We sell kits for small humanoids, arms and walking robots online and need our own standard-size digital metal-gear servo.
Customers bolt it into brackets they already own; stripped gears and burnt-out motors cause most of our returns.

1. Volume: 200,000 a year.
2. Torque at 7.4 V: 2.45 N m at stall and 0.8 N m lasting. Customers hang 3 kg on a 25 mm horn.
3. Speed: 400 degrees per second without load at 7.4 V. It must also run from 6.0 V.
4. Travel: 180 degrees, commanded by pulses of 500 to 2500 µs at 3.3 to 5 V. End stops 210 degrees apart must withstand the stall torque.
5. Free play at the horn: 1 degree at most. The servo must know its angle at power-up without a homing move.
6. Bracket: screw holes on 49 × 10 mm for M4 screws or rubber bushes, with the shaft 14.4 mm from the nearer row. The body passes an opening of 41 × 20.5 mm, which has a relief for the lead at the shaft's end, 9 mm wide and 5 mm deep. There is room for 29 mm below the ears' underside and 19 mm above it, shaft included.
7. Horn: standard 25-tooth spline, 5.9 mm across, at least 3.5 mm of it clear of the case, with an M3 screw.
8. Mass: 65 g at most, with lead.
9. Lead: 300 mm, with the usual three-way servo socket at 2.54 mm pitch. Its contacts are rated 3 A.
10. Abuse: a horn blocked for one minute at full command must leave gears and motor sound.
11. Use: indoors, up to 35 °C, among dust and lint but no water. Grease must stay inside.
12. Post: each servo travels in a padded bag and must work after a 1 m drop in it.
13. Returns desk: staff must be able to open it with a common screwdriver, change the gears and close it without glue.

---

## Stall sets the strength, width sets the gears

At stall a 25 mm horn pushes on the shaft with 2.45 / 0.025 = 98 N. The 3 kg load needs 3 × 9.81 × 0.025 = 0.74 N m, inside the lasting 0.8 N m. The bracket allows a body 19.8 mm wide; with walls of about 1 mm, 8.9 mm remain from the centreline to the inside. That limits every wheel.

## A narrow window for the ratio

I choose a 17 × 20 mm brushed motor: 19,100 rpm free at 7.4 V, 3.55 mN m/A, 1.2 ohm winding. Speed allows 19,100 / 66.7 = 286:1 at most. A current limit of 3.6 A, of which 0.2 A turns the motor idle, gives 3.4 × 3.55 = 12 mN m. At an estimated 81% efficiency, and with 0.11 N m lost in the output's bushes, stall needs at least (2.45 + 0.11) / (0.012 × 0.81) = 263:1.

Stages of 10:53, 12:48, 12:48 and 13:42 give 274:1 and 2.66 N m, or 2.55 N m after the bushes.

## Folding the train into 40 mm

Five axes in a row would put motor and output 38.5 mm apart, and about 56 mm over wheel and can. So the first and third gears share a centre axle and the second gear returns above the motor. Motor and output are then 20.45 mm apart, which leaves room under the output for the angle sensor and the board.

| Choice | Taken | Weighed | Why it loses |
|---|---|---|---|
| Reduction | four spur stages | three | 6.5:1 each; a 13-tooth pinion of module 0.4 needs a wheel of 17 mm radius |
| Case | three pieces, stacked | two halves split lengthwise | the split would cut every bearing and axle seat |
| Middle case | glass-filled nylon | aluminium | sheds heat better, but doubles that piece's mass |
| Motor | iron core | coreless | its light winding heats faster in a stall |
| Angle | potentiometer on the output | encoder on the motor | needs homing and cannot see gear play |

A hood over the motor pinion carries the second axle. It is open toward the first wheel, so the mould needs no slide.

## Tooth forces choose the metals

| Mesh | Module | Torque on the slower gear, stall | Force |
|---|---|---|---|
| Motor to first | 0.3 | 0.055 N m | 7 N |
| First to second | 0.3 | 0.21 N m | 29 N |
| Second to third | 0.3 | 0.80 N m | 111 N |
| Third to output | 0.4 | 2.45 N m | 292 N |

Brass serves the first mesh, with 7 / (1 × 0.3 × 0.4) = 58 MPa at the root against a yield of at least 125 MPa, though its wear must be tested; the others need case-hardened steel. In the last, 292 N on 3.85 mm of shared face makes 292 / (3.85 × 0.4 × 0.4) = 470 MPa at the root, with a form factor near 0.4. Pinions are shifted outward and wheels inward by 0.4 module. This limits undercut and keeps the output wheel's tips 0.24 mm from the side walls; unshifted, they would have 0.08 mm.

The centre axle's upper end bears 245 N. A 4.4 mm brass bush spreads this to 245 / (4.4 × 1.6) = 35 MPa on the nylon.

## Holding the output shaft

The shaft runs in bronze bushes of 6 × 10 × 2.5 and 4 × 9 × 2.5 mm, centred 13.5 mm apart; stall would overload ball bearings of these sizes. Beside the first wheel its neck is 5 mm, leaving 0.37 mm; a 6 mm neck would foul the wheel.

At the spline's root, 5.3 mm outside and 3 mm inside, stall makes 93 MPa in shear. Aluminium 7075-T6 would carry that but wear in the bushes, so the shaft is of C45 steel. A keyed hexagon drives the shaft and lets the wheel go on at one angle only.

The stop is a 2.5 mm spring pin in the wheel, 6 mm from the axis, which meets two posts in the top case. Stall puts 2.45 / 0.006 = 408 N on a post, or 408 / (2.5 × 2.15) = 76 MPa. The controller does not drive outward in the last 10 degrees, so only an outside load should reach a stop.

The potentiometer's track covers 240 degrees. A tight acetal coupler on two flatted shafts turns it without play. Its pilot has 0.4 mm of float, so the output shaft centres it before its screw is tightened.

## A blocked horn must not cook the motor

Unlimited, 7.4 V across 1.4 ohm of circuit would pass 5.3 A and load the output with about 4 N m. The bridge therefore chops at 3.6 A. That still heats the winding with 3.6² × 1.2 = 15.6 W, so after 2 s the controller falls back to 1.26 A, which the lasting 0.8 N m takes, or 1.9 W in a cold winding and 1.26² × 1.75 = 2.8 W in one at 137 °C. A thermistor beside the can lowers the limit further above 75 °C.

The lead's contacts take 3 A. With the winding at 137 °C the circuit has about 1.95 ohm, and stall would draw 3.6² × 1.95 / 7.4 = 3.4 A through them. The controller therefore caps the lead at 3 A. That leaves the hot motor √(3 × 7.4 / 1.95) = 3.37 A, and the output at most about 2.4 N m.

## Pieces and processes at 200,000 a year

| Pieces | Material | Process and what it asks |
|---|---|---|
| Top case, middle case, bottom cover | PA6-GF30 | injection moulded; 0.5° draft, near-even walls |
| Coupler | acetal | injection moulded; one core pin for both bores |
| Grommet | NBR | compression moulded round a blade |
| Output shaft | steel C45, unhardened | turned, spline rolled, milled, journals ground, blackened |
| Output wheel | 16MnCr5 | turned, broached, hobbed, case-hardened |
| Second and third wheels | 16MnCr5 | turned, hobbed, hardened, bores ground |
| Three gear pinions | 16MnCr5 | turned, hobbed, hardened, ground |
| First wheel, motor pinion | brass C360 | turned, hobbed |
| Two axles | 100Cr6 | headed, hardened, ground |
| Three bushes | brass C360 | turned, knurled, reamed |
| Control board | FR4 | etched, placed, reflowed |

Bought: motor, potentiometer, the output's bronze bushes, stop pin, retaining ring, screws, and lead with socket.

## Gears from above, electrics from below

1. The middle case takes its bush, second axle and lower bearing, then the motor from below.
2. The first gear slides under the hood into mesh, and the centre axle follows.
3. The second gear, output group and third gear drop in, greased. The top case closes them.
4. From below come the potentiometer with its coupler, the board, the grommet and the cover. Four 2 × 30 mm screws clamp all three case pieces.

The potentiometer's wires are about 47 mm long and loop above the board, so they are soldered with the board outside the case; the motor's tags follow once it is seated. No cable crosses a moving joint.

For service, the top case lifts off with its bearing. Third and second gears lift out, the output pulls from its coupler, and the centre axle frees the first gear.

## Check against the brief

The changes called for below are not yet in the model that follows; all hold up its release, the one against pinching first.

| Need | Verdict |
|---|---|
| 1 Volume | processes suit it; not costed |
| 2 Stall 2.45 N m | to be tested; 2.55 N m by calculation with a cold winding, but missed with one at 137 °C: at most about 2.4 N m |
| 2 Lasting 0.8 N m | missed by estimate: 1.9 W would bring the winding 102 K above the room, so 137 °C at 35 °C, but there it makes 2.8 W and warms on towards 215 °C, beyond the 180 °C of common winding enamel |
| 3 Speed | to be tested; 418 deg/s before gear drag, about 400 after it |
| 4 Travel, stops | 210 degrees met, 2 × 105 as drawn; 180 degrees by the pulses asked, at 3.3 and 5 V, to be tested with the controller's program; post strength to be tested |
| 5 Play | missed: estimated 1.5 to 1.9 degrees; angle at power-up met, as the track's 240 degrees cover all 210 |
| 6 Bracket | met: holes on 49 × 10 mm, shaft 24.5 − 10.1 = 14.4 mm from the nearer row, 40.5 × 19.8 mm body in 41 × 20.5, 26 mm below of 29, 16.7 mm above of 19, lead boot 7.8 mm wide of 9 and 3.9 mm out of 5 |
| 7 Horn | met: 25 teeth, 5.9 mm across, 4.2 mm clear where 3.5 are asked, M3 thread |
| 8 Mass | 62 g in the model, about 64 g with the lead's copper counted in full and before the board's components; to be weighed |
| 9 Lead | length and socket met; contacts to be tested with the controller's program, which caps the lead at 3 A: uncapped, they would carry an estimated 3.0 A at 6.0 V with a cold winding and 3.4 A at 7.4 V with one at 137 °C |
| 10 Blocked horn | to be tested with the controller's program |
| 11 Dust, grease | to be tested; lips and a close shaft hole, no seal |
| 12 Drop | to be tested |
| 13 Opening | met for the output group and the three double gears; missed for the motor pinion, whose motor is soldered in: its wires need a plug for 3.6 A, whose room in the case is still to be checked, so that motor and pinion change as one; the motor's screws come pre-coated, so refitting needs no glue; the nylon threads wear with reopening, and how often they hold must be tested |

Trade-offs, and what must change:

- **Output bearings.** With horn and tooth forces in line the upper one carries 98 × 17.85 / 13.5 + 310 × 6.7 / 13.5 = 283 N, against a static rating of about 215 N for a ball bearing of its size. The lasting load makes 92 N. A 12 mm bearing there would cut into the stop posts. With the horn force reversed, the lower one carries 98 × 4.35 / 13.5 + 310 × 6.8 / 13.5 = 188 N, slightly over the static rating of a ball bearing there, about 180 N. An outside load against a stop can bring the upper one 98 × 17.85 / 13.5 + 408 × 10.3 / 13.5 = 441 N. Both are therefore bronze bushes, on an unhardened steel shaft, together about 3.5 g heavier than ball bearings on an aluminium one. The shaft's relief leaves the upper bush 2 mm of journal, so it bears 441 / (6 × 2) = 37 MPa at a stop and 24 MPa at stall, the lower one 19 MPa; about 0.11 N m of friction leaves 2.55 N m, only 4% over the need on an estimated efficiency, so stall torque, cold and warm, and wear must be tested.
- **Motor heat.** The warm stall falls short, and the lasting load overheats the winding, unless the can passes 75 °C first and the limit is lowered. The motor needs a winding of lower resistance at the same torque per ampere, and its can a better path for heat out of the case; both have to be worked out.
- **Centre axle.** It bends to an estimated 890 MPa at stall, so stall is a peak, not a duty. How many stalls it endures has to be worked out before release, as for the last mesh, whose 470 MPa leave out the notch at the root.
- **Play.** Less backlash could bind in moulded seats. The potentiometer reads the output itself, but the horn still rattles. One degree is 0.15 mm at the output wheel's 8.4 mm, of which the output's bushes take about 0.02 mm: the third gear's bore must be honed after hardening and the axle seats bored after moulding, so that the teeth can be cut with less backlash, and the gain worked out.
- **Second gear.** With 0.05 mm of play on 5.2 mm of bore it can tilt 0.55 degrees and load its teeth at their ends, so its bore must be honed like the third gear's.
- **Hexagon.** It is not ground after hardening, so the steel shaft, pressed in by only 0.02 mm, may yield to it locally or sit loose; the press must be tested.
- **6.0 V.** Speed falls to about 340 deg/s before drag; running from this supply is still to be tested.
- **Fuse.** A shorted board can burn, so it carries a 3 A chip fuse behind the lead: stall draws up to 3 A for 2 s, the lasting load at most 1.3 A. Such a fuse opens within seconds only at about twice its rating, so it must be tested on shorted boards before release.
- **No brake.** An unpowered arm sinks, and the host must cut the supply. A hand can be pinched: the board must close the motor's circuit through a resistor as the supply fails, so that the arm sinks slowly. At full speed the motor makes 7.1 V, and a bare short would pass 7.1 / 1.4 = 5 A and could strip the gears. The resistor, and a switch that closes without supply, have to be worked out and tested.

design.py (build123d, millimetres) builds the pieces and their assembly, and ends with product, the parts list, where each made piece names the folder of its shop programs. Its other words: bodies: what moves as one, the first standing still; joins: how the copies of a body hold; joints: a tree, each at 0 in the pose drawn; stops: copies that meet at the end of a range; couples: gears, screws, belts and cables; cables: drawn only; order: each copy with the way it comes from, and how far; show: about six seconds of the product at work; stands: false if it is held, hung or bolted down; mounted: what a wall, door or bench holds; carries: the load of its use; yearly: how many are made in a year; spec: the ratings, loads, sizes and flows of such a product; drives: what moves each axis; tools: tool points with their payload. Part 1 of 2:

FILE: design.py
"""Standard-size digital metal-gear servo: 2.45 N m at 7.4 V, 274:1, 210 degrees between its stops.

Each case is drawn in the servo's frame: z up the output shaft from the underside of the bottom cover,
x from the output toward the motor. Round pieces stand on their own axis.
"""
from math import acos, cos, pi, radians, sin, tan
from typing import NamedTuple

from build123d import *


# Case, outside
LENGTH, WIDTH, CORNER_R = 40.5, 19.8, 1.5
DRAFT = 0.5  # on walls that are otherwise square
LOWER_SEAM, UPPER_SEAM, SHOULDER_Z, CROWN_Z = 5.0, 26.0, 35.2, 37.2
SHOULDER_EDGE, CROWN_EDGE, COVER_EDGE = 0.3, 0.4, 0.8
CROWN_R, CROWN_FOOT_X, CROWN_END_X, CROWN_CORNER_R = 9.5, 17.1, 15.1, 1.3
STEPS = ((13.8, 38.2, 0.4), (11.2, 38.5, 0.2))  # round the shaft: diameter, top, edge radius
GROOVE_W, GROOVE_DEPTH, ISLAND_R = 1.0, 0.2, 2.2
GROOVE_X, GROOVE_BLEND = 1.1, 0.3
LABEL_X, LABEL_L, LABEL_W, LABEL_R, LABEL_DEPTH = 8.6, 10.6, 15.8, 0.3, 0.25
EAR_SPAN, EAR_W, EAR_T, EAR_CORNER_R, EAR_EDGE = 54.5, 18.0, 2.6, 0.8, 0.25
MOUNT_PITCH, MOUNT_D, MOUNT_SLOT = (49.0, 10.0), 4.2, 2.4  # standard servo pattern, for M4 or rubber bushes
EAR_RIB_W, EAR_RIB_H = 1.2, 2.6
NOTCH_R, NOTCH_DEPTH = 2.3, 1.8  # the screw heads lie just above the underside

# Case, inside
ROOM_L, GEAR_ROOM_W, MOTOR_ROOM_W, ROOM_CORNER_R, ROOT_R = 38.2, 17.85, 17.45, 0.6, 0.3
WALL, FLOOR_T = 1.1, 1.2
CEILING_Z, DECK_Z, DECK_UNDER_Z = 36.0, 24.0, 22.4
SCREW_PITCH, COLUMN_R = (36.0, 15.3), 2.0
SCREW_D, SCREW_CLEAR_D, SCREW_PILOT_D, CASE_SCREW_L, CASE_PILOT_DEPTH = 2.0, 2.2, 1.6, 30.0, 7.5
LIP_T, LIP_H, LIP_PLAY, LEAD_IN = 0.8, 1.0, 0.06, 0.3
CLEAR = 0.3  # round whatever turns
END_PLAY = 0.2  # of whatever lies between two mouldings


class Gear(NamedTuple):
    """Spur teeth of 20 degrees."""

    module: float
    teeth: int
    shift: float
    thinning: float

    @property
    def pitch_r(self):
        return self.module * self.teeth / 2

    @property
    def tip_r(self):
        return self.pitch_r + self.module * (1 + self.shift)

    @property
    def root_r(self):
        return self.pitch_r - self.module * (1.25 - self.shift)


# Gear train
PRESSURE_ANGLE, SHIFT = 20, 0.4
PINION, WHEEL = (SHIFT, 0.01), (-SHIFT, 0.04)  # shift and thinning; the backlash takes up the scatter of the moulded seats
MOTOR_PINION, WHEEL_1 = Gear(0.3, 10, *PINION), Gear(0.3, 53, -SHIFT, 0.06)  # more backlash at the motor; the finest hob
PINION_1, WHEEL_2 = Gear(0.3, 12, *PINION), Gear(0.3, 48, *WHEEL)
PINION_2, WHEEL_3 = Gear(0.3, 12, *PINION), Gear(0.3, 48, *WHEEL)
PINION_3, OUTPUT_WHEEL = Gear(0.4, 13, *PINION), Gear(0.4, 42, *WHEEL)
OUTPUT_X = -10.1
CENTRE_X = OUTPUT_X + OUTPUT_WHEEL.pitch_r + PINION_3.pitch_r
SECOND_X = CENTRE_X + WHEEL_3.pitch_r + PINION_2.pitch_r
MOTOR_X = CENTRE_X + WHEEL_1.pitch_r + MOTOR_PINION.pitch_r
MOTOR_PINION_Z, MOTOR_PINION_L, MOTOR_PINION_BORE = 23.8, 1.8, 1.5
WHEEL_1_Z, WHEEL_1_T = 24.25, 1.0
WHEEL_2_Z, WHEEL_2_T = 25.8, 1.3
WHEEL_3_Z, WHEEL_3_T = 31.9, 2.0
OUTPUT_WHEEL_Z, OUTPUT_WHEEL_T = 27.4, 4.0
HAT_D, HAT_H, HAT_BORE, HAT_WEB, HAT_EDGE = 10.4, 4.8, 8.3, 2.0, 0.6
PINION_1_L, PINION_2_L, PINION_3_L = 3.25, 5.4, 6.4  # they leave 0.35 of end play on the centre axle, 0.3 on the second
SMALL_SEAT_D, LARGE_SEAT_D, SEAT_PROUD = 3.5, 5.0, 0.05  # the wheels' bores, pressed on shortened pinion teeth
PRESS, HEX_PRESS, EDGE = 0.04, 0.02, 0.1  # in brass, and of the steel output shaft in its wheel
WHEEL_2_PRESS, WHEEL_3_PRESS = 0.025, 0.035  # between hardened faces, ground to H6 and h6 and pressed dry

# Axles and bushes
AXLE_D, AXLE_END, BUSH_BORE, PINION_BORE = 1.98, 0.25, 2.0, 2.03  # the pinions' play outlasts the quench
BUSH, CENTRE_BUSH = (3.6, 1.7), (4.4, 2.1)  # outside, length; the centre axle's upper end bears 245 N at stall
BUSH_PRESS, BUSH_WALL, BUSH_PROUD = 0.03, 1.0, 0.1  # the bushes are knurled
TOP_BUSH_Z = 34.1
CENTRE_AXLE_TOP_Z, SECOND_AXLE_TOP_Z = (TOP_BUSH_Z + length - END_PLAY for _, length in (CENTRE_BUSH, BUSH))
HOOD_R, HOOD_UNDER_Z, HOOD_TOP_Z, HOOD_WINDOW_X, SHUT_OFF = 3.4, 25.8, 26.7, 9.5, 3.0
POST_R, POST_TOP_Z, POST_SOCKET_D = 1.85, 28.4, 1.96

# Output shaft
SHAFT_TOP_Z, SHAFT_HOLE_D = 42.7, 6.2
# The standard 25-tooth servo spline, with M3 for the horn's screw
SPLINE_TEETH, SPLINE_D, SPLINE_ROOT_D, SPLINE_L, SPLINE_LAND = 25, 5.9, 5.3, 4.5, 0.12
SPLINE_BLANK_D = (SPLINE_D + SPLINE_ROOT_D) / 2  # rolling raises the teeth from it as far as it sinks the gaps
HORN_THREAD_D, HORN_THREAD_L, HORN_CORE_D, HORN_HOLE_L = 3.0, 6.0, 2.5, 7.5
# The rest of the shaft, its bearings and its stop
TAIL_Z, NECK_D, HEX_AF, HEX_BLANK_D, COLLAR_D = 19.4, 5.0, 5.4, 6.1, 6.7
CLIP, CLIP_MOUTH, CLIP_GROOVE_W = (4.0, 9.0, 0.7), 3.3, 0.75  # DIN 6799, under the wheel: groove, outside, thickness
TAIL_FLAT, TAIL_FLAT_L, RELIEF_D, RELIEF_W = 0.5, 2.0, 5.8, 0.7
UPPER_BEARING, UPPER_BEARING_Z = (6.0, 10.0, 2.5), 35.0  # bronze bushes: journal, outside, length
LOWER_BEARING, LOWER_BEARING_Z, BEARING_PLAY = (4.0, 9.0, 2.5), 21.5, 0.02
RING_WALL, RING_PRESS, RING_MOUTH, RING_RELIEF_D, RING_RELIEF = 1.2, 0.08, 0.2, 8.4, 0.2
TRAVEL, COMMANDED, HORN_R = 210, 180, 25
STOP_PIN_D, STOP_PIN_L, STOP_PIN_WALL, STOP_PIN_SLOT, STOP_PIN_PRESS = 2.5, 6.0, 0.5, 0.2, 0.02  # ISO 8752, as fitted
STOP_PIN_R, STOP_PIN_Z, STOP_Z = 6.0, 28.5, 31.7
STOP_CORE_AT, STOP_CORE_D = (-5.2, 7.8), 1.6

# Motor
MOTOR_D, MOTOR_L, MOTOR_EDGE, MOTOR_SHAFT_D, MOTOR_PLAY = 17.0, 20.0, 0.6, 1.5, 0.1
MOTOR_CAP_D, MOTOR_CAP_H = 14.6, 0.5
MOTOR_BOSS_D, MOTOR_BOSS_H, MOTOR_REAR_BOSS_H, MOTOR_BORE = 5.0, 1.2, 0.8, 5.05
MOTOR_KNURL_D, MOTOR_KNURL_GROOVES, MOTOR_KNURL_DEPTH = 1.58, 12, 0.08
MOTOR_SCREW_D, MOTOR_SCREW_L, MOTOR_SCREW_PITCH, MOTOR_THREAD_L = 1.6, 3.0, 11.0, 2.6
MOTOR_SCREW_CLEAR_D, MOTOR_SCREW_SEAT_D, MOTOR_SCREW_SEAT = 1.8, 3.5, 0.4
TAG_Y, TAG = 5.2, (0.3, 1.6, 0.9)
PARTITION_Z, PARTITION_END_X, CUP_WALL, CUP_H = 7.5, 4.4, 0.9, 1.0

# Potentiometer and its coupler
POT_Z, POT_D, POT_H, POT_PILOT_D, POT_PILOT_H = 16.5, 11.0, 4.2, 6.9, 0.6
POT_FLOAT = 0.4  # play of pilot and lug: the output shaft centres the potentiometer before its screw is tightened
POT_SHAFT_D, POT_SHAFT_FLAT, POT_SHAFT_TOP_Z = 3.0, 0.5, 19.1
POT_LUG_R, POT_LUG_ANGLE, POT_LUG_T, POT_SCREW_L, POT_PILOT_DEPTH = 7.7, 40, 1.0, 6.0, 5.6
POT_PIN_Y, POT_PIN_PITCH, POT_PIN = 3.5, 2.0, (0.9, 0.3, 2.0)
COUPLER_Z, COUPLER_D, COUPLER_L, COUPLER_STEP, COUPLER_PRESS = 17.3, 6.0, 3.9, 1.9, 0.06

# Bought parts
TAPPING_SCREW, MACHINE_SCREW = (3.8, 1.66, 1.6), (3.2, 1.3, 0.2)  # head diameter, head height, point
UNIT_PLAY = 0.02

# Board and lead
BOARD_Z, BOARD_T, BOARD_X, BOARD_W, BOARD_R, BOARD_PLAY = 7.5, 1.0, (-18.8, 0.5), 16.9, 0.6, 0.3
LEDGE_X, LEDGE_W, LEDGE_Y = (-14.3, -1.2), 1.1, 7.5
LEAD_PAD_X, LEAD_PAD_PITCH, POT_PAD_Y, MOTOR_PAD = -13.4, 2.2, -6.4, (-0.9, 6.2)
COVER_LIP_X = (-16.5, 4.0)  # under the seam the lips run into the screw columns
LEAD_Z, LEAD_D, WIRE_D, SENSE_WIRE_D = 3.5, 1.3, 1.0, 0.6
LOOP_Z, LOOP_PITCH, LOOP_CORNER_R = 11.25, 0.65, 2.0  # the potentiometer's wires lie one over another in a loop above the board
GROMMET_NECK, GROMMET_FLANGE, GROMMET_TIP = (6.0, 3.0), (7.8, 4.0), (5.8, 3.0)
GROMMET_FLANGE_T, GROMMET_BOOT_L, GROMMET_R = 0.9, 4.0, 0.6
GROMMET_SQUEEZE, GROMMET_BORE = 0.3, (3.8, 1.15)  # squeezed in its notch, and tight on the lead
PLUG, PLUG_PITCH, PLUG_KEY, PLUG_MOUTH = (14.0, 7.9, 2.6), 2.54, 0.6, 1.0  # JR servo socket
COIL_CENTRE, COIL_R, COIL_PITCH, COIL_TURNS = (-10.0, 24.0), 19.0, 1.8, 2
PLUG_AT = (-16.0, 30.0, 0.0)

LEAN = tan(radians(DRAFT))
COLLAR_Z, COLLAR_TOP_Z, SPLINE_Z = OUTPUT_WHEEL_Z + OUTPUT_WHEEL_T, UPPER_BEARING_Z - END_PLAY, SHAFT_TOP_Z - SPLINE_L
HEX_Z = OUTPUT_WHEEL_Z + (HEX_BLANK_D - NECK_D) / 2
COVER_L, COVER_W = (size - 2 * LEAN * (UPPER_SEAM - LOWER_SEAM) for size in (LENGTH, WIDTH))
POT_SCREW_AT = (OUTPUT_X + POT_LUG_R * cos(radians(POT_LUG_ANGLE)), POT_LUG_R * sin(radians(POT_LUG_ANGLE)))
UP, DOWN = (Align.CENTER, Align.CENTER, Align.MIN), (Align.CENTER, Align.CENTER, Align.MAX)


def level(z):
    return Plane.XY.offset(z)


def top_edges(part):
    return part.faces().sort_by(Axis.Z)[-1].outer_wire().edges()


def floor_edges(part, z):
    """Round the largest flat face at that height."""
    return part.faces().filter_by(Plane.XY).filter_by_position(Axis.Z, z - 0.01, z + 0.01).sort_by(SortBy.AREA)[-1].outer_wire().edges()


def rim(part, x, y, z, d):
    """The round edges of that diameter and centre."""
    return part.edges().filter_by(GeomType.CIRCLE).filter_by(lambda e: abs(e.radius - d / 2) < 0.02 and (e.arc_center - Vector(x, y, z)).length < 0.01)


def corner_blocks(radius):
    """Four blocks that reach out past the corners, rounded about the case screws."""
    reach = 4
    with BuildSketch() as blocks:
        with GridLocations(SCREW_PITCH[0] + reach, SCREW_PITCH[1] + reach, 2, 2):
            RectangleRounded(reach + 2 * radius, reach + 2 * radius, radius)
    return blocks.sketch


def room_outline(width, z, inset=0.0, column_r=COLUMN_R):
    """The room between the walls and the four screw columns."""
    blocks = corner_blocks(column_r + inset)
    with BuildSketch(level(z)) as room:
        Rectangle(ROOM_L - 2 * inset, width - 2 * inset)
        add(blocks, mode=Mode.SUBTRACT)
        if inset < ROOM_CORNER_R:
            fillet(room.vertices().group_by(lambda v: round(max(abs(v.X) - ROOM_L / 2, abs(v.Y) - width / 2), 3))[-1], ROOM_CORNER_R - inset)
    return room.sketch


def room_outlines(width, z0, z1, inset=0.0, column_r=COLUMN_R, draft=DRAFT):
    """To loft: the room at z0, and narrower by its draft at z1."""
    return [room_outline(width, z, inset + tan(radians(draft)) * abs(z - z0), column_r) for z in (z0, z1)]


def crown_outline(z, radius, end_x, corner_r):
    """Round about the output, square at the motor's end."""
    with BuildSketch(level(z)) as crown:
        with BuildLine():
            Polyline((OUTPUT_X, -radius), (end_x, -radius), (end_x, radius), (OUTPUT_X, radius))
            ThreePointArc((OUTPUT_X, radius), (OUTPUT_X - radius, 0), (OUTPUT_X, -radius))
        make_face()
        fillet(crown.vertices().group_by(Axis.X)[-1], corner_r)
    return crown.sketch


def gear_outline(gear):
    """Involute teeth, the first of them on +x."""
    angle = radians(PRESSURE_ANGLE)
    base_r = gear.pitch_r * cos(angle)
    thickness = gear.module * (pi / 2 + 2 * gear.shift * tan(angle)) - gear.thinning
    involute = lambda a: tan(a) - a
    half = lambda r: thickness / 2 / gear.pitch_r + involute(angle) - involute(acos(min(base_r / r, 1)))
    at = lambda r, a: (r * cos(a), r * sin(a))
    start_r = max(base_r, gear.root_r)
    flank = (start_r, (start_r + gear.tip_r) / 2, gear.tip_r)
    pitch = 2 * pi / gear.teeth
    edges = []
    for middle in (k * pitch for k in range(gear.teeth)):
        for side in (-1, 1):
            edges.append(Edge.make_three_point_arc(*(at(r, middle + side * half(r)) for r in flank)))
            if start_r > gear.root_r:
                edges.append(Edge.make_line(*(at(r, middle + side * half(r)) for r in (gear.root_r, start_r))))
        edges.append(Edge.make_three_point_arc(*(at(gear.tip_r, middle + side * half(gear.tip_r)) for side in (-1, 0, 1))))
        edges.append(Edge.make_three_point_arc(*(at(gear.root_r, middle + a) for a in (half(start_r), pitch / 2, pitch - half(start_r)))))
    return Face(Wire(edges))


def spline_points():
    """The corners of the horn spline's teeth."""
    pitch = 2 * pi / SPLINE_TEETH
    land = SPLINE_LAND / SPLINE_D
    tooth = ((SPLINE_D, -land), (SPLINE_D, land), (SPLINE_ROOT_D, pitch / 2 - land), (SPLINE_ROOT_D, pitch / 2 + land))
    return [(d / 2 * cos(k * pitch + a), d / 2 * sin(k * pitch + a)) for k in range(SPLINE_TEETH) for d, a in tooth]


def keyed_hexagon(across):
    """The corners of a hexagon with a seventh flat toward the stop pin: wheel and shaft go together one way only."""
    corner_r = across / 2 / cos(pi / 6)
    key_y = (corner_r - across / 2) * tan(pi / 3)
    return [(-across / 2, -key_y), *((corner_r * cos(k * pi / 3), corner_r * sin(k * pi / 3)) for k in range(-2, 3)), (-across / 2, key_y)]


def flatted(z, d, flat):
    """A round section with one flat, toward the stop pin."""
    with BuildSketch(level(z)) as section:
        Circle(d / 2)
        split(bisect_by=Plane.YZ.offset(flat - d / 2))
    return section.sketch


def half_section(*points):
    """A section to revolve about z, from (radius, z) corners."""
    with BuildSketch(Plane.XZ) as section:
        with BuildLine():
            Polyline(*points, close=True)
        make_face()
    return section.sketch


def chamfered_bore(d, z0, z1, edge=EDGE):
    return half_section((0, z0), (d / 2 + edge, z0), (d / 2, z0 + edge), (d / 2, z1 - edge), (d / 2 + edge, z1), (0, z1))


def hood_inside_r(z):
    return MOTOR_BORE / 2 - tan(radians(SHUT_OFF)) * (z - DECK_Z)


def hood_room():
    """The motor's pilot bore, closed all round, and the tapered room for its pinion above it."""
    with BuildPart() as room:
        with Locations((MOTOR_X, 0, DECK_Z)):
            Cylinder(MOTOR_BORE / 2, DECK_Z - DECK_UNDER_Z, align=DOWN)
            Cone(MOTOR_BORE / 2, hood_inside_r(HOOD_UNDER_Z), HOOD_UNDER_Z - DECK_Z, align=UP)
    return room.part


def make_top_case():
    with BuildPart() as case:
        with BuildSketch(level(UPPER_SEAM)):
            RectangleRounded(EAR_SPAN, EAR_W, EAR_CORNER_R)
        extrude(amount=EAR_T, taper=DRAFT)
        fillet(top_edges(case), EAR_EDGE)
        with BuildSketch(level(UPPER_SEAM)):
            with GridLocations(*MOUNT_PITCH, 2, 2):
                Circle(MOUNT_D / 2)
            with GridLocations(EAR_SPAN, MOUNT_PITCH[1], 2, 2):
                Rectangle(EAR_SPAN - MOUNT_PITCH[0], MOUNT_SLOT)
        extrude(amount=EAR_T, mode=Mode.SUBTRACT)
        ear_z, tip_x, root_x = UPPER_SEAM + EAR_T, EAR_SPAN / 2 - EDGE / 2, LENGTH / 2 - EDGE
        with BuildSketch(Plane.XZ):
            Polygon((0, ear_z - EAR_EDGE), (tip_x, ear_z - EAR_EDGE), (tip_x, ear_z), (root_x, ear_z + EAR_RIB_H), (0, ear_z + EAR_RIB_H), align=None)
            mirror(about=Plane.YZ)
        extrude(amount=EAR_RIB_W / 2, both=True)

        # Shoulder, crown and the round steps over the upper bearing
        with BuildSketch(level(UPPER_SEAM)):
            RectangleRounded(LENGTH, WIDTH, CORNER_R)
        extrude(amount=SHOULDER_Z - UPPER_SEAM, taper=DRAFT)
        fillet(top_edges(case), SHOULDER_EDGE)
        crown_lean = LEAN * (CROWN_Z - SHOULDER_Z)
        loft([crown_outline(SHOULDER_Z, CROWN_R, CROWN_FOOT_X, CROWN_CORNER_R), crown_outline(CROWN_Z, CROWN_R - crown_lean, CROWN_END_X, CROWN_CORNER_R)], ruled=True)
        fillet(top_edges(case), CROWN_EDGE)
        for d, z, edge in STEPS:
            with Locations((OUTPUT_X, 0, CROWN_Z)):
                Cylinder(d / 2, z - CROWN_Z, align=UP)
            fillet(top_edges(case), edge)

        # The groove across the crown, round the centre axle's socket, and the label's recess
        with BuildSketch(level(CROWN_Z)) as groove:
            with Locations((GROOVE_X, 0)):
                Circle(ISLAND_R + GROOVE_W)
                Rectangle(LENGTH, WIDTH, align=(Align.MIN, Align.CENTER))
            fillet(groove.vertices().filter_by(lambda v: 0 < abs(v.Y) < WIDTH / 4), GROOVE_BLEND)
            with BuildSketch(mode=Mode.SUBTRACT) as island:
                with Locations((GROOVE_X, 0)):
                    Circle(ISLAND_R)
                with Locations((GROOVE_X + GROOVE_W, 0)):
                    Rectangle(LENGTH, WIDTH, align=(Align.MIN, Align.CENTER))
                fillet(island.vertices().filter_by(lambda v: 0 < abs(v.Y) < ISLAND_R), GROOVE_W)
        extrude(amount=-GROOVE_DEPTH, mode=Mode.SUBTRACT)
        with BuildSketch(level(CROWN_Z)):
            with Locations((LABEL_X, 0)):
                RectangleRounded(LABEL_L, LABEL_W, LABEL_R)
        extrude(amount=-LABEL_DEPTH, mode=Mode.SUBTRACT)

        # Gear room
        step_z = SHOULDER_Z - WALL
        loft(room_outlines(GEAR_ROOM_W, UPPER_SEAM, step_z), ruled=True, mode=Mode.SUBTRACT)
        loft([crown_outline(step_z, CROWN_R - WALL, SCREW_PITCH[0] / 2 - COLUMN_R - CLEAR, CROWN_CORNER_R), crown_outline(CEILING_Z, CROWN_R - WALL - EDGE, CROWN_END_X - CROWN_EDGE, CROWN_CORNER_R)], ruled=True, mode=Mode.SUBTRACT)
        fillet(floor_edges(case, CEILING_Z), ROOT_R)
        with BuildSketch(level(UPPER_SEAM)):
            with GridLocations(*SCREW_PITCH, 2, 2):
                Circle(SCREW_PILOT_D / 2)
        extrude(amount=CASE_PILOT_DEPTH, mode=Mode.SUBTRACT)
        with Locations(level(UPPER_SEAM)), GridLocations(*SCREW_PITCH, 2, 2):
            Cone(SCREW_PILOT_D / 2 + LEAD_IN, SCREW_PILOT_D / 2, LEAD_IN, align=UP, mode=Mode.SUBTRACT)

        # Two posts that cradle the stop pin, buttressed along the walls
        seat_d, seat_h = UPPER_BEARING[1] - RING_PRESS, UPPER_BEARING[2]
        with BuildSketch(level(CEILING_Z + EDGE)):
            with Locations(Location((OUTPUT_X, 0), 180 - TRAVEL / 2)):
                with Locations((0, -STOP_PIN_D / 8)):
                    Rectangle(WIDTH, CROWN_R, align=(Align.MIN, Align.MAX))
                with Locations((STOP_PIN_R, 0)):
                    Circle(STOP_PIN_D / 2, mode=Mode.SUBTRACT)
            with Locations((CENTRE_X, 0)):
                Rectangle(LENGTH, CROWN_R - CROWN_EDGE, align=(Align.MAX, Align.MIN), mode=Mode.INTERSECT)
            with Locations((OUTPUT_X, 0)):
                Circle(seat_d / 2 + EDGE, mode=Mode.SUBTRACT)
            with Locations((CENTRE_X, 0)):
                Circle(WHEEL_3.tip_r + CLEAR, mode=Mode.SUBTRACT)
            mirror(about=Plane.XZ)
        extrude(amount=STOP_Z - CEILING_Z - EDGE, taper=DRAFT)
        with Locations((STOP_CORE_AT[0], 0, STOP_Z)), GridLocations(0, 2 * STOP_CORE_AT[1], 1, 2):
            Cone(STOP_CORE_D / 2, STOP_CORE_D / 2 - EDGE, UPPER_BEARING_Z - STOP_Z, align=UP, mode=Mode.SUBTRACT)

        # Seats of the upper bearing and the two bushes
        ring_z, boss_z = UPPER_BEARING_Z - RING_MOUTH, TOP_BUSH_Z + BUSH_PROUD
        with Locations((OUTPUT_X, 0, ring_z)):
            Cylinder(seat_d / 2 + RING_WALL, CEILING_Z - ring_z, align=UP)
            Cone(seat_d / 2 + EDGE, seat_d / 2, LEAD_IN, align=UP, mode=Mode.SUBTRACT)
            Cylinder(seat_d / 2, RING_MOUTH + seat_h, align=UP, mode=Mode.SUBTRACT)
            Cylinder(RING_RELIEF_D / 2, RING_MOUTH + seat_h + RING_RELIEF, align=UP, mode=Mode.SUBTRACT)
            Cylinder(SHAFT_HOLE_D / 2, SHAFT_TOP_Z - ring_z, align=UP, mode=Mode.SUBTRACT)
        for x, (bush_d, bush_l) in ((CENTRE_X, CENTRE_BUSH), (SECOND_X, BUSH)):
            with Locations((x, 0, boss_z)):
                Cylinder(bush_d / 2 + BUSH_WALL, CEILING_Z - boss_z, align=UP)
                Cylinder(bush_d / 2, bush_l - BUSH_PROUD, align=UP, mode=Mode.SUBTRACT)
                Cone(bush_d / 2 + EDGE, bush_d / 2, LEAD_IN, align=UP, mode=Mode.SUBTRACT)
    return case.part


def make_middle_case():
    with BuildPart() as case:
        with BuildSketch(level(UPPER_SEAM)):
            RectangleRounded(LENGTH, WIDTH, CORNER_R)
        extrude(amount=LOWER_SEAM - UPPER_SEAM, taper=DRAFT)

        # The lip that locates the top case, and the well over the gear deck
        loft(room_outlines(GEAR_ROOM_W, UPPER_SEAM, UPPER_SEAM + LIP_H, LIP_PLAY, draft=SHUT_OFF), ruled=True)
        loft(room_outlines(GEAR_ROOM_W, UPPER_SEAM + LIP_H, DECK_Z, LIP_PLAY + LIP_T + EDGE), ruled=True, mode=Mode.SUBTRACT)
        with Locations((CENTRE_X - WALL, 0, DECK_Z)):
            Box(WHEEL_1.tip_r, 2 * (WHEEL_1.tip_r + CLEAR), UPPER_SEAM - DECK_Z, align=UP, mode=Mode.SUBTRACT)
        with Locations((CENTRE_X - WALL, 0, UPPER_SEAM)):
            Box(WHEEL_1.tip_r, WIDTH, LIP_H, align=UP, mode=Mode.SUBTRACT)

        # Room for motor, potentiometer and board
        loft(room_outlines(MOTOR_ROOM_W, LOWER_SEAM, DECK_UNDER_Z), ruled=True, mode=Mode.SUBTRACT)
        fillet(floor_edges(case, DECK_UNDER_Z), ROOT_R)
        with Locations(level(LOWER_SEAM)), GridLocations(*SCREW_PITCH, 2, 2):
            Cone(SCREW_CLEAR_D / 2 + LEAN * (UPPER_SEAM - LOWER_SEAM) / 2, SCREW_CLEAR_D / 2, (UPPER_SEAM - LOWER_SEAM) / 2, align=UP, mode=Mode.SUBTRACT)
        with Locations(level(UPPER_SEAM)), GridLocations(*SCREW_PITCH, 2, 2):
            Cone(SCREW_CLEAR_D / 2, SCREW_CLEAR_D / 2 + LEAN * (UPPER_SEAM - LOWER_SEAM) / 2, (UPPER_SEAM - LOWER_SEAM) / 2, align=DOWN, mode=Mode.SUBTRACT)
        pocket_r, into_wall = MOTOR_D / 2 + MOTOR_PLAY, MOTOR_ROOM_W + WALL
        with BuildSketch(level(DECK_UNDER_Z)):
            with Locations((MOTOR_X, 0)):
                Circle(pocket_r + WALL)
            with Locations((PARTITION_END_X, 0)):
                Rectangle(2 * WALL, into_wall)
            split(bisect_by=Plane.YZ.offset(PARTITION_END_X), keep=Keep.BOTTOM)
            with Locations((MOTOR_X, 0)):
                Circle(pocket_r, mode=Mode.SUBTRACT)
        extrude(amount=PARTITION_Z - DECK_UNDER_Z, taper=DRAFT)
        with BuildSketch(level(DECK_UNDER_Z)):
            with Locations(*((x, side * (LEDGE_Y + into_wall / 2) / 2) for x in LEDGE_X for side in (-1, 1))):
                Rectangle(LEDGE_W, into_wall / 2 - LEDGE_Y)
        extrude(amount=BOARD_Z + BOARD_T - DECK_UNDER_Z, taper=DRAFT)

        # Seat of the lower bearing, with the potentiometer's pilot and screw boss under it
        seat_d, pilot_r = LOWER_BEARING[1] - RING_PRESS, (POT_PILOT_D + POT_FLOAT) / 2
        for at, radius in (((OUTPUT_X, 0), seat_d / 2 + RING_WALL), (POT_SCREW_AT, SCREW_D + EDGE)):
            with Locations((*at, POT_Z)):
                Cone(radius, radius + LEAN * (DECK_UNDER_Z - POT_Z), DECK_UNDER_Z - POT_Z, align=UP)
        with Locations((OUTPUT_X, 0, DECK_Z)):
            Cylinder(seat_d / 2, DECK_Z - LOWER_BEARING_Z, align=DOWN, mode=Mode.SUBTRACT)
            Cone(seat_d / 2, seat_d / 2 + LEAD_IN, LEAD_IN, align=DOWN, mode=Mode.SUBTRACT)
            Cylinder(pilot_r, DECK_Z - POT_Z, align=DOWN, mode=Mode.SUBTRACT)
        with Locations((OUTPUT_X, 0, POT_Z)):
            Cone(pilot_r + LEAD_IN, pilot_r, LEAD_IN, align=UP, mode=Mode.SUBTRACT)
        with Locations((*POT_SCREW_AT, POT_Z)):
            Cylinder(SCREW_PILOT_D / 2, POT_PILOT_DEPTH, align=UP, mode=Mode.SUBTRACT)
            Cone(SCREW_PILOT_D / 2 + LEAD_IN, SCREW_PILOT_D / 2, LEAD_IN, align=UP, mode=Mode.SUBTRACT)

        # Seat of the centre axle's bush
        bush_r = BUSH[0] / 2
        with BuildSketch(level(DECK_UNDER_Z)):
            with Locations((CENTRE_X, 0)):
                Circle(bush_r + BUSH_WALL)
            with Locations((MOTOR_X, 0)):
                Circle(pocket_r + WALL / 2, mode=Mode.SUBTRACT)
        extrude(amount=-WALL)
        with Locations((CENTRE_X, 0, DECK_Z)):
            Cylinder(bush_r, DECK_Z - DECK_UNDER_Z, align=DOWN, mode=Mode.SUBTRACT)
            Cone(bush_r, bush_r + EDGE, LEAD_IN, align=DOWN, mode=Mode.SUBTRACT)

        # The hood over the motor pinion, which carries the second axle, and the motor's screws
        # It is open toward wheel 1, and there its roof keeps within the pilot bore, so the mould needs no slide
        with BuildSketch(level(DECK_Z)):
            with Locations((MOTOR_X, 0)):
                Circle(HOOD_R)
            split(bisect_by=Plane.YZ.offset(HOOD_WINDOW_X))
        extrude(amount=HOOD_TOP_Z - DECK_Z)
        add(hood_room(), mode=Mode.SUBTRACT)
        with Locations((MOTOR_X, 0, HOOD_UNDER_Z)):
            Cone(hood_inside_r(HOOD_UNDER_Z), hood_inside_r(HOOD_TOP_Z), HOOD_TOP_Z - HOOD_UNDER_Z, align=UP)
        with Locations((SECOND_X, 0, HOOD_TOP_Z)):
            Cone(POST_R + EDGE / 2, POST_R, POST_TOP_Z - HOOD_TOP_Z, align=UP)
            Cylinder(POST_SOCKET_D / 2, POST_TOP_Z - HOOD_TOP_Z, align=UP, mode=Mode.SUBTRACT)
        chamfer(rim(case, SECOND_X, 0, POST_TOP_Z, POST_SOCKET_D), EDGE)
        with Locations((MOTOR_X, 0, DECK_UNDER_Z)):
            Cone(MOTOR_BORE / 2 + LEAD_IN, MOTOR_BORE / 2, LEAD_IN, align=UP, mode=Mode.SUBTRACT)
        with Locations((MOTOR_X, 0, DECK_Z)), GridLocations(0, MOTOR_SCREW_PITCH, 1, 2):
            CounterBoreHole(MOTOR_SCREW_CLEAR_D / 2, MOTOR_SCREW_SEAT_D / 2, MOTOR_SCREW_SEAT, DECK_Z - DECK_UNDER_Z)
    return case.part


def make_bottom_cover():
    with BuildPart() as cover:
        with BuildSketch(level(LOWER_SEAM)):
            RectangleRounded(COVER_L, COVER_W, CORNER_R - (LENGTH - COVER_L) / 2)
        extrude(amount=-LOWER_SEAM, taper=DRAFT)
        fillet(cover.edges().group_by(Axis.Z)[0], COVER_EDGE)

        # Inside, with the notch for the grommet
        step_z = NOTCH_DEPTH + LIP_T
        loft(room_outlines(MOTOR_ROOM_W, LOWER_SEAM, step_z), ruled=True, mode=Mode.SUBTRACT)
        loft(room_outlines(MOTOR_ROOM_W, step_z, FLOOR_T, LEAN * (LOWER_SEAM - step_z), NOTCH_R + LIP_T + EDGE), ruled=True, mode=Mode.SUBTRACT)
        fillet(floor_edges(cover, FLOOR_T), ROOT_R)
        with Locations(level(LOWER_SEAM)), GridLocations(*SCREW_PITCH, 2, 2):
            Hole(SCREW_CLEAR_D / 2)
        with Locations((-ROOM_L / 2, 0, LOWER_SEAM)):
            Box(4 * WALL, *GROMMET_NECK, align=DOWN, mode=Mode.SUBTRACT)

        # Lips that locate it, posts that keep the board on its ledges and a cup for the motor's end
        lip_y, (x0, x1) = MOTOR_ROOM_W / 2 - LIP_PLAY, COVER_LIP_X
        with BuildSketch(Plane.YZ.offset(x0)):
            Polygon((lip_y - LIP_T - EDGE, FLOOR_T), (lip_y + EDGE, FLOOR_T), (lip_y + EDGE, LOWER_SEAM), (lip_y, LOWER_SEAM), (lip_y - EDGE, LOWER_SEAM + LIP_H), (lip_y - LIP_T, LOWER_SEAM + LIP_H), align=None)
            mirror(about=Plane.YZ)
        extrude(amount=x1 - x0)
        with BuildSketch(level(LOWER_SEAM)):
            Rectangle(LENGTH, WIDTH)
            add(room_outline(MOTOR_ROOM_W, 0, LIP_PLAY), mode=Mode.SUBTRACT)
        extrude(amount=LIP_H, mode=Mode.SUBTRACT)
        with BuildSketch(level(FLOOR_T)):
            with Locations(*((x, side * (LEDGE_Y + WALL / 2 - EDGE)) for x in LEDGE_X for side in (-1, 1))):
                Rectangle(2 * LEDGE_W, WALL)
        extrude(amount=BOARD_Z - END_PLAY - FLOOR_T, taper=DRAFT)
        cup_r = MOTOR_BORE / 2 + MOTOR_PLAY
        with Locations((MOTOR_X, 0, FLOOR_T)):
            Cylinder(cup_r + EDGE + CUP_WALL, CUP_H, align=UP)
            Cone(cup_r, cup_r + EDGE, CUP_H, align=UP, mode=Mode.SUBTRACT)

        # Notches for the screw heads
        extrude(corner_blocks(NOTCH_R), amount=NOTCH_DEPTH, mode=Mode.SUBTRACT)
    return cover.part


def make_grommet():
    """Along z from the inside of the end wall outward."""
    wall_t = (COVER_L - ROOM_L) / 2 + LIP_PLAY
    with BuildPart() as grommet:
        with BuildSketch(level(-LIP_PLAY)):
            RectangleRounded(*GROMMET_FLANGE, GROMMET_R)
        extrude(amount=-GROMMET_FLANGE_T)
        with BuildSketch(level(-LIP_PLAY)):
            Rectangle(*(size + GROMMET_SQUEEZE for size in GROMMET_NECK))
        extrude(amount=wall_t + LIP_PLAY)
        with BuildSketch(level(wall_t)):
            RectangleRounded(*GROMMET_FLANGE, GROMMET_R)
        with BuildSketch(level(wall_t + GROMMET_BOOT_L)):
            RectangleRounded(*GROMMET_TIP, GROMMET_R)
        loft(ruled=True)
        with BuildSketch():
            SlotOverall(*GROMMET_BORE)
        extrude(amount=2 * GROMMET_BOOT_L, both=True, mode=Mode.SUBTRACT)
    return grommet.part


def make_wheel(gear, thickness, bore):
    with BuildPart() as wheel:
        extrude(gear_outline(gear), amount=thickness, dir=(0, 0, 1))
        revolve(chamfered_bore(bore, 0, thickness), Axis.Z, mode=Mode.SUBTRACT)
    return wheel.part


def make_wheel_1():
    return make_wheel(WHEEL_1, WHEEL_1_T, SMALL_SEAT_D)


def make_wheel_2():
    """A hat that covers the hood; its pinion reaches down to the post, so that the gear has a long bearing."""
    with BuildPart() as wheel:
        extrude(gear_outline(WHEEL_2), amount=WHEEL_2_T, dir=(0, 0, 1))
        Cylinder(HAT_D / 2, HAT_H, align=UP)
        chamfer(top_edges(wheel), HAT_EDGE)
        Cylinder(HAT_BORE / 2, HAT_H - HAT_WEB, align=UP, mode=Mode.SUBTRACT)
        revolve(chamfered_bore(SMALL_SEAT_D, HAT_H - HAT_WEB, HAT_H), Axis.Z, mode=Mode.SUBTRACT)
    return wheel.part


def make_wheel_3():
    return make_wheel(WHEEL_3, WHEEL_3_T, LARGE_SEAT_D)


def make_output_wheel():
    with BuildPart() as wheel:
        extrude(gear_outline(OUTPUT_WHEEL), amount=OUTPUT_WHEEL_T, dir=(0, 0, 1))
        with Locations((0, 0, OUTPUT_WHEEL_T)):
            CounterSinkHole(HEX_AF / 2 - EDGE, HEX_AF / 2 + LEAD_IN, counter_sink_angle=90)
        with BuildSketch():
            Polygon(*keyed_hexagon(HEX_AF), align=None)
        extrude(amount=OUTPUT_WHEEL_T, mode=Mode.SUBTRACT)
        with Locations((-STOP_PIN_R, 0, OUTPUT_WHEEL_T)):
            CounterSinkHole(STOP_PIN_D / 2, STOP_PIN_D / 2 + EDGE, counter_sink_angle=90)
    return wheel.part


def make_pinion(gear, length, seat_d, wheel_t):
    """From z = 0 its teeth are shortened to a seat. They bite into the brass wheel, and hold the steel ones by friction."""
    seat_r, seat_l = seat_d / 2, wheel_t + SEAT_PROUD
    with BuildPart() as pinion:
        extrude(gear_outline(gear), amount=length, dir=(0, 0, 1))
        revolve(half_section((seat_r - EDGE, 0), (2 * seat_r, 0), (2 * seat_r, seat_l), (seat_r, seat_l), (seat_r, LEAD_IN)), Axis.Z, mode=Mode.SUBTRACT)
        revolve(chamfered_bore(PINION_BORE, 0, length), Axis.Z, mode=Mode.SUBTRACT)
    return pinion.part


def make_pinion_1():
    return make_pinion(PINION_1, PINION_1_L, SMALL_SEAT_D + PRESS, WHEEL_1_T)


def make_pinion_2():
    return make_pinion(PINION_2, PINION_2_L, SMALL_SEAT_D + WHEEL_2_PRESS, HAT_WEB)


def make_pinion_3():
    return make_pinion(PINION_3, PINION_3_L, LARGE_SEAT_D + WHEEL_3_PRESS, WHEEL_3_T)


def make_motor_pinion():
    return make_wheel(MOTOR_PINION, MOTOR_PINION_L, MOTOR_PINION_BORE)


def make_output_shaft():
    """Drawn at its height in the servo."""
    groove_r, groove_z = CLIP[0] / 2, OUTPUT_WHEEL_Z - CLIP_GROOVE_W
    tail_r, seat_r = LOWER_BEARING[0] / 2, UPPER_BEARING[0] / 2
    with BuildPart() as shaft:
        with BuildSketch(level(SPLINE_Z)):
            Polygon(*spline_points(), align=None)
        extrude(amount=SPLINE_L)
        with Locations((0, 0, SHAFT_TOP_Z)):
            Cone(SPLINE_ROOT_D / 2 + SPLINE_L + EDGE, SPLINE_ROOT_D / 2 + EDGE, SPLINE_L, align=DOWN, mode=Mode.INTERSECT)
        revolve(half_section(
            (0, TAIL_Z), (tail_r - LEAD_IN, TAIL_Z), (tail_r, TAIL_Z + LEAD_IN), (tail_r, DECK_Z),
            (NECK_D / 2, DECK_Z), (NECK_D / 2, groove_z), (groove_r, groove_z), (groove_r, OUTPUT_WHEEL_Z), (NECK_D / 2, OUTPUT_WHEEL_Z),
            (HEX_BLANK_D / 2, HEX_Z), (HEX_BLANK_D / 2, COLLAR_Z), (COLLAR_D / 2, COLLAR_Z), (COLLAR_D / 2, COLLAR_TOP_Z),
            (RELIEF_D / 2, COLLAR_TOP_Z), (RELIEF_D / 2, COLLAR_TOP_Z + RELIEF_W), (seat_r, COLLAR_TOP_Z + RELIEF_W),
            (seat_r, SPLINE_Z - LEAD_IN), (SPLINE_BLANK_D / 2, SPLINE_Z), (0, SPLINE_Z)), Axis.Z)
        with BuildSketch(level(COLLAR_Z)):
            Circle(COLLAR_D)
            Polygon(*keyed_hexagon(HEX_AF + HEX_PRESS), align=None, mode=Mode.SUBTRACT)
        extrude(amount=DECK_Z - COLLAR_Z, mode=Mode.SUBTRACT)
        with Locations((0, 0, SHAFT_TOP_Z)):
            Hole(HORN_CORE_D / 2, HORN_HOLE_L)
            Hole(HORN_THREAD_D / 2, HORN_THREAD_L)
        with Locations((TAIL_FLAT - tail_r, 0, TAIL_Z)):
            Box(NECK_D, NECK_D, TAIL_FLAT_L, align=(Align.MAX, Align.CENTER, Align.MIN), mode=Mode.SUBTRACT)
    return shaft.part


def coupler_bore():
    """Tight on the potentiometer's shaft below and on the output's tail above, flats included."""
    with BuildPart() as bore:
        extrude(flatted(0, POT_SHAFT_D - COUPLER_PRESS, POT_SHAFT_FLAT), amount=COUPLER_STEP)
        extrude(flatted(COUPLER_STEP, LOWER_BEARING[0] - COUPLER_PRESS, TAIL_FLAT), amount=COUPLER_L - COUPLER_STEP)
    return bore.part


def make_coupler():
    """Turns the potentiometer without play."""
    with BuildPart() as coupler:
        Cone(COUPLER_D / 2 - LEAN * COUPLER_L, COUPLER_D / 2, COUPLER_L, align=UP)
        add(coupler_bore(), mode=Mode.SUBTRACT)
        ends = coupler.faces().sort_by(Axis.Z)
        chamfer([edge for end in (ends[0], ends[-1]) for edge in end.inner_wires()[0].edges()], LEAD_IN)
    return coupler.part


def make_pin(d, length):
    with BuildPart() as pin:
        Cylinder(d / 2, length, align=UP)
        chamfer(pin.edges().filter_by(GeomType.CIRCLE), AXLE_END)
    return pin.part


def make_centre_axle():
    return make_pin(AXLE_D, CENTRE_AXLE_TOP_Z - DECK_UNDER_Z)


def make_second_axle():
    return make_pin(AXLE_D, SECOND_AXLE_TOP_Z - HOOD_TOP_Z)


def make_bush(outside, length):
    with BuildPart() as bush:
        Cylinder((outside + BUSH_PRESS) / 2, length, align=UP)
        chamfer(bush.edges().filter_by(GeomType.CIRCLE), EDGE)
        revolve(chamfered_bore(BUSH_BORE, 0, length), Axis.Z, mode=Mode.SUBTRACT)
    return bush.part


def make_axle_bush():
    return make_bush(*BUSH)


def make_centre_bush():
    return make_bush(*CENTRE_BUSH)


def make_control_board():
    """Notched for the two screw columns at the output's end."""
    blocks = corner_blocks(COLUMN_R + BOARD_PLAY)
    with BuildPart() as board:
        with BuildSketch() as outline:
            with Locations((sum(BOARD_X) / 2, 0)):
                Rectangle(BOARD_X[1] - BOARD_X[0], BOARD_W)
            add(blocks, mode=Mode.SUBTRACT)
            fillet(outline.vertices().filter_by(lambda v: abs(v.X - BOARD_X[0]) < 0.001 or abs(abs(v.Y) - BOARD_W / 2) < 0.001), BOARD_R)
        extrude(amount=BOARD_T)
    return board.part


# Bought parts


def make_ring(bore, outside, width):
    with BuildPart() as ring:
        Cylinder(outside / 2, width, align=UP)
        Cylinder(bore / 2, width, align=UP, mode=Mode.SUBTRACT)
    return ring.part


def make_bearing(journal, outside, length):
    """A plain bush for the output shaft."""
    return make_ring(journal + BEARING_PLAY, outside, length)


def make_clip():
    with BuildPart() as clip:
        add(make_ring(*CLIP))
        Box(CLIP[1], CLIP_MOUTH, CLIP[2], align=(Align.MIN, Align.CENTER, Align.MIN), mode=Mode.SUBTRACT)
    return clip.part


def make_stop_pin():
    """A slotted spring pin, its slot toward the output's axis."""
    outside = STOP_PIN_D + STOP_PIN_PRESS
    with BuildPart() as pin:
        Cylinder(outside / 2, STOP_PIN_L, align=UP)
        chamfer(pin.edges().filter_by(GeomType.CIRCLE), LEAD_IN)
        Cylinder(outside / 2 - STOP_PIN_WALL, STOP_PIN_L, align=UP, mode=Mode.SUBTRACT)
        Box(outside, STOP_PIN_SLOT, STOP_PIN_L, align=(Align.MIN, Align.CENTER, Align.MIN), mode=Mode.SUBTRACT)
    return pin.part


def make_screw(d, length, head_d, head_h, point):
    """Pan head with a cross recess."""
    tip_r = 0.1 * d if point > d / 2 else d / 2 - point
    with BuildPart() as screw:
        revolve(half_section((0, -length), (tip_r, -length), (d / 2, point - length), (d / 2, 0), (head_d / 2, 0), (head_d / 2, head_h), (0, head_h)), Axis.Z)
        fillet(top_edges(screw), head_h / 2)
        with BuildSketch(level(head_h)):
            Rectangle(d, d / 4)
            Rectangle(d / 4, d)
        extrude(amount=-head_h / 2, mode=Mode.SUBTRACT)
    return screw.part


def make_motor():
    """The can and its brush cap, down from the mounting face."""
    with BuildPart() as motor:
        Cylinder(MOTOR_D / 2, MOTOR_L - MOTOR_CAP_H, align=DOWN)
        fillet(motor.edges().filter_by(GeomType.CIRCLE), MOTOR_EDGE)
        Cylinder(MOTOR_CAP_D / 2, MOTOR_L, align=DOWN)
        with Locations((0, 0, MOTOR_BOSS_H)):
            Cylinder(MOTOR_BOSS_D / 2, MOTOR_BOSS_H + MOTOR_L + MOTOR_REAR_BOSS_H, align=DOWN)
        chamfer(motor.edges().group_by(Axis.Z)[0] + motor.edges().group_by(Axis.Z)[-1], LEAD_IN)
        with Locations((0, 0, -MOTOR_L)):
            Cylinder(MOTOR_SHAFT_D / 2 + UNIT_PLAY, MOTOR_L + MOTOR_BOSS_H, align=UP, mode=Mode.SUBTRACT)
            with GridLocations(0, 2 * TAG_Y, 1, 2):
                Box(*TAG, align=DOWN)
        with GridLocations(0, MOTOR_SCREW_PITCH, 1, 2):
            Hole(MOTOR_SCREW_D / 2, MOTOR_THREAD_L)
    return motor.part


def make_motor_rotor():
    """The shaft, up from the can's back; its end is knurled for the pinion."""
    knurl_z = MOTOR_L + MOTOR_PINION_Z - DECK_UNDER_Z
    with BuildPart() as rotor:
        Cylinder(MOTOR_SHAFT_D / 2, knurl_z, align=UP)
        with BuildSketch(level(knurl_z)):
            Circle(MOTOR_KNURL_D / 2)
            with PolarLocations(MOTOR_KNURL_D / 2, MOTOR_KNURL_GROOVES):
                Circle(MOTOR_KNURL_DEPTH, mode=Mode.SUBTRACT)
        extrude(amount=MOTOR_PINION_L - LEAD_IN)
        with Locations((0, 0, knurl_z + MOTOR_PINION_L)):
            Cone(MOTOR_SHAFT_D / 2, MOTOR_SHAFT_D / 2 - EDGE, LEAD_IN, align=DOWN)
    return rotor.part

def make_potentiometer():
    """The housing, down from its mounting face."""
    with BuildPart() as pot:
        Cylinder(POT_D / 2, POT_H, align=DOWN)
        Cylinder(POT_PILOT_D / 2, POT_PILOT_H, align=UP)
        with BuildSketch():
            with PolarLocations(POT_LUG_R / 2, 1, POT_LUG_ANGLE):
                SlotCenterToCenter(POT_LUG_R, 2 * SCREW_D)
            with PolarLocations(POT_LUG_R, 1, POT_LUG_ANGLE):
                Circle((SCREW_D + POT_FLOAT) / 2, mode=Mode.SUBTRACT)
        extrude(amount=-POT_LUG_T)
        with Locations((0, 0, POT_PILOT_H)):
            Hole(POT_SHAFT_D / 2 + UNIT_PLAY, POT_PILOT_H + POT_H / 2)
        with Locations((0, POT_PIN_Y, -POT_H)), GridLocations(POT_PIN_PITCH, 0, 3, 1):
            Box(*POT_PIN, align=DOWN)
    return pot.part


def make_potentiometer_shaft():
    """At mid-travel, up from the middle of its housing."""
    round_l = POT_H / 2 + POT_PILOT_H
    with BuildPart() as shaft:
        Cylinder(POT_SHAFT_D / 2, round_l, align=UP)
        extrude(flatted(round_l, POT_SHAFT_D, POT_SHAFT_FLAT), amount=POT_SHAFT_TOP_Z - POT_Z - POT_PILOT_H)
        chamfer(top_edges(shaft), 2 * EDGE)
    return shaft.part


def make_plug():
    """Along x from the lead's end; two chamfers key it."""
    with BuildPart() as plug:
        Box(*PLUG, align=(Align.MIN, Align.CENTER, Align.MIN))
        chamfer(plug.edges().filter_by(Axis.X).group_by(Axis.Z)[-1], PLUG_KEY)
        with BuildSketch(Plane.YZ.offset(PLUG[0])):
            with Locations((0, PLUG[2] / 2)), GridLocations(PLUG_PITCH, 0, 3, 1):
                Rectangle(PLUG_MOUTH, PLUG_MOUTH)
        extrude(amount=-PLUG[0] / 2, mode=Mode.SUBTRACT)
    return plug.part


def meshed(angle, wheel, pinion, side):
    """The pinion's angle that suits its wheel at that angle; side is the way from the wheel to the pinion."""
    return (side + 180 - 180 / pinion.teeth - (angle - side) * wheel.teeth / pinion.teeth) % (360 / pinion.teeth)


GEAR_3_RATIO = -OUTPUT_WHEEL.teeth / PINION_3.teeth
GEAR_2_RATIO = -WHEEL_3.teeth / PINION_2.teeth
GEAR_1_RATIO = -WHEEL_2.teeth / PINION_1.teeth
MOTOR_RATIO = -WHEEL_1.teeth / MOTOR_PINION.teeth
GEAR_3_ANGLE = meshed(0, OUTPUT_WHEEL, PINION_3, 0)
GEAR_2_ANGLE = meshed(GEAR_3_ANGLE, WHEEL_3, PINION_2, 0)
GEAR_1_ANGLE = meshed(GEAR_2_ANGLE, WHEEL_2, PINION_1, 180)
MOTOR_ANGLE = meshed(GEAR_1_ANGLE, WHEEL_1, MOTOR_PINION, 0)


def place(x=0.0, y=0.0, z=0.0, turn=0.0, over=False):
    return Location((0, 0, WIDTH / 2), (90, 0, 0)) * Location((x, y, z), (0, 0, turn)) * Rot(180 * over, 0, 0)


def point(x, y, z):
    return [x, -z, y + WIDTH / 2]


OUT, BACK = [0, -1, 0], [0, 1, 0]  # along the output shaft


def cable(d, colour, *stations):
    return {"d": d, "finish": f"{colour} plastic", "through": [["case", at, way] for at, way in stations]}


def lead_core(side, colour):
    """From its pad through the grommet and round the coil to the plug; side is -1, 0 or 1 across the flat lead."""
    across, (x, y) = side * LEAD_D, COIL_CENTRE
    stations = [
        (point(LEAD_PAD_X, side * LEAD_PAD_PITCH, BOARD_Z), BACK),
        (point(-ROOM_L / 2 + GROMMET_FLANGE_T + EDGE, across, LEAD_Z), [-1, 0, 0]),
        (point(-COVER_L / 2 - GROMMET_BOOT_L, across, LEAD_Z), [-1, 0, 0]),
        (point(x - COIL_R, across, -LEAD_Z / 2), BACK),
    ]
    for eighth in range(8 * COIL_TURNS + 1):
        angle, radius = pi * eighth / 4, COIL_R - COIL_PITCH * eighth / 8
        stations.append(([x - radius * cos(angle), y + radius * sin(angle), 1.6 * LEAD_D + across], [sin(angle), cos(angle), 0]))
    stations.append(([PLUG_AT[0], PLUG_AT[1] - side * PLUG_PITCH, PLUG[2] / 2], [1, 0, 0]))
    return cable(LEAD_D, colour, *stations)


def motor_wire(side, colour):
    (x, y), under_z, bend_r = MOTOR_PAD, (DECK_UNDER_Z - MOTOR_L + FLOOR_T) / 2, 3.2 * WIRE_D
    return cable(
        WIRE_D, colour,
        (point(x, side * y, BOARD_Z), BACK),
        (point(x, side * y, under_z + bend_r), BACK),
        (point(x + bend_r, side * y, under_z), [1, 0, 0]),
        (point(MOTOR_X - TAG[0] / 2, side * TAG_Y, under_z), [1, 0, 0]))


def sense_wire(side, colour):
    """About 47 mm from pin to pad: it is soldered with the board outside the case, and winds up as that goes in."""
    x, z, loop_r = side * POT_PIN_PITCH, LOOP_Z + side * LOOP_PITCH, -POT_PAD_Y
    drop = z - BOARD_Z - BOARD_T
    plan = (  # from the output's axis: x, y, heading
        (x, POT_PIN_Y - POT_PIN[1] / 2, -90), (x, 0, -90), ((x + loop_r) / 2, (x - loop_r) / 2, 0),
        (loop_r, 0, 90), (0, loop_r, 180), (-loop_r, 0, -90),
        (-loop_r, LOOP_CORNER_R - loop_r, -90), (LOOP_CORNER_R - loop_r, -loop_r, 0), (x - drop, -loop_r, 0))
    stations = [(point(OUTPUT_X + u, v, z), [cos(radians(heading)), 0, sin(radians(heading))]) for u, v, heading in plan]
    return cable(SENSE_WIRE_D, colour, *stations, (point(OUTPUT_X + x, POT_PAD_Y, z - drop), BACK))
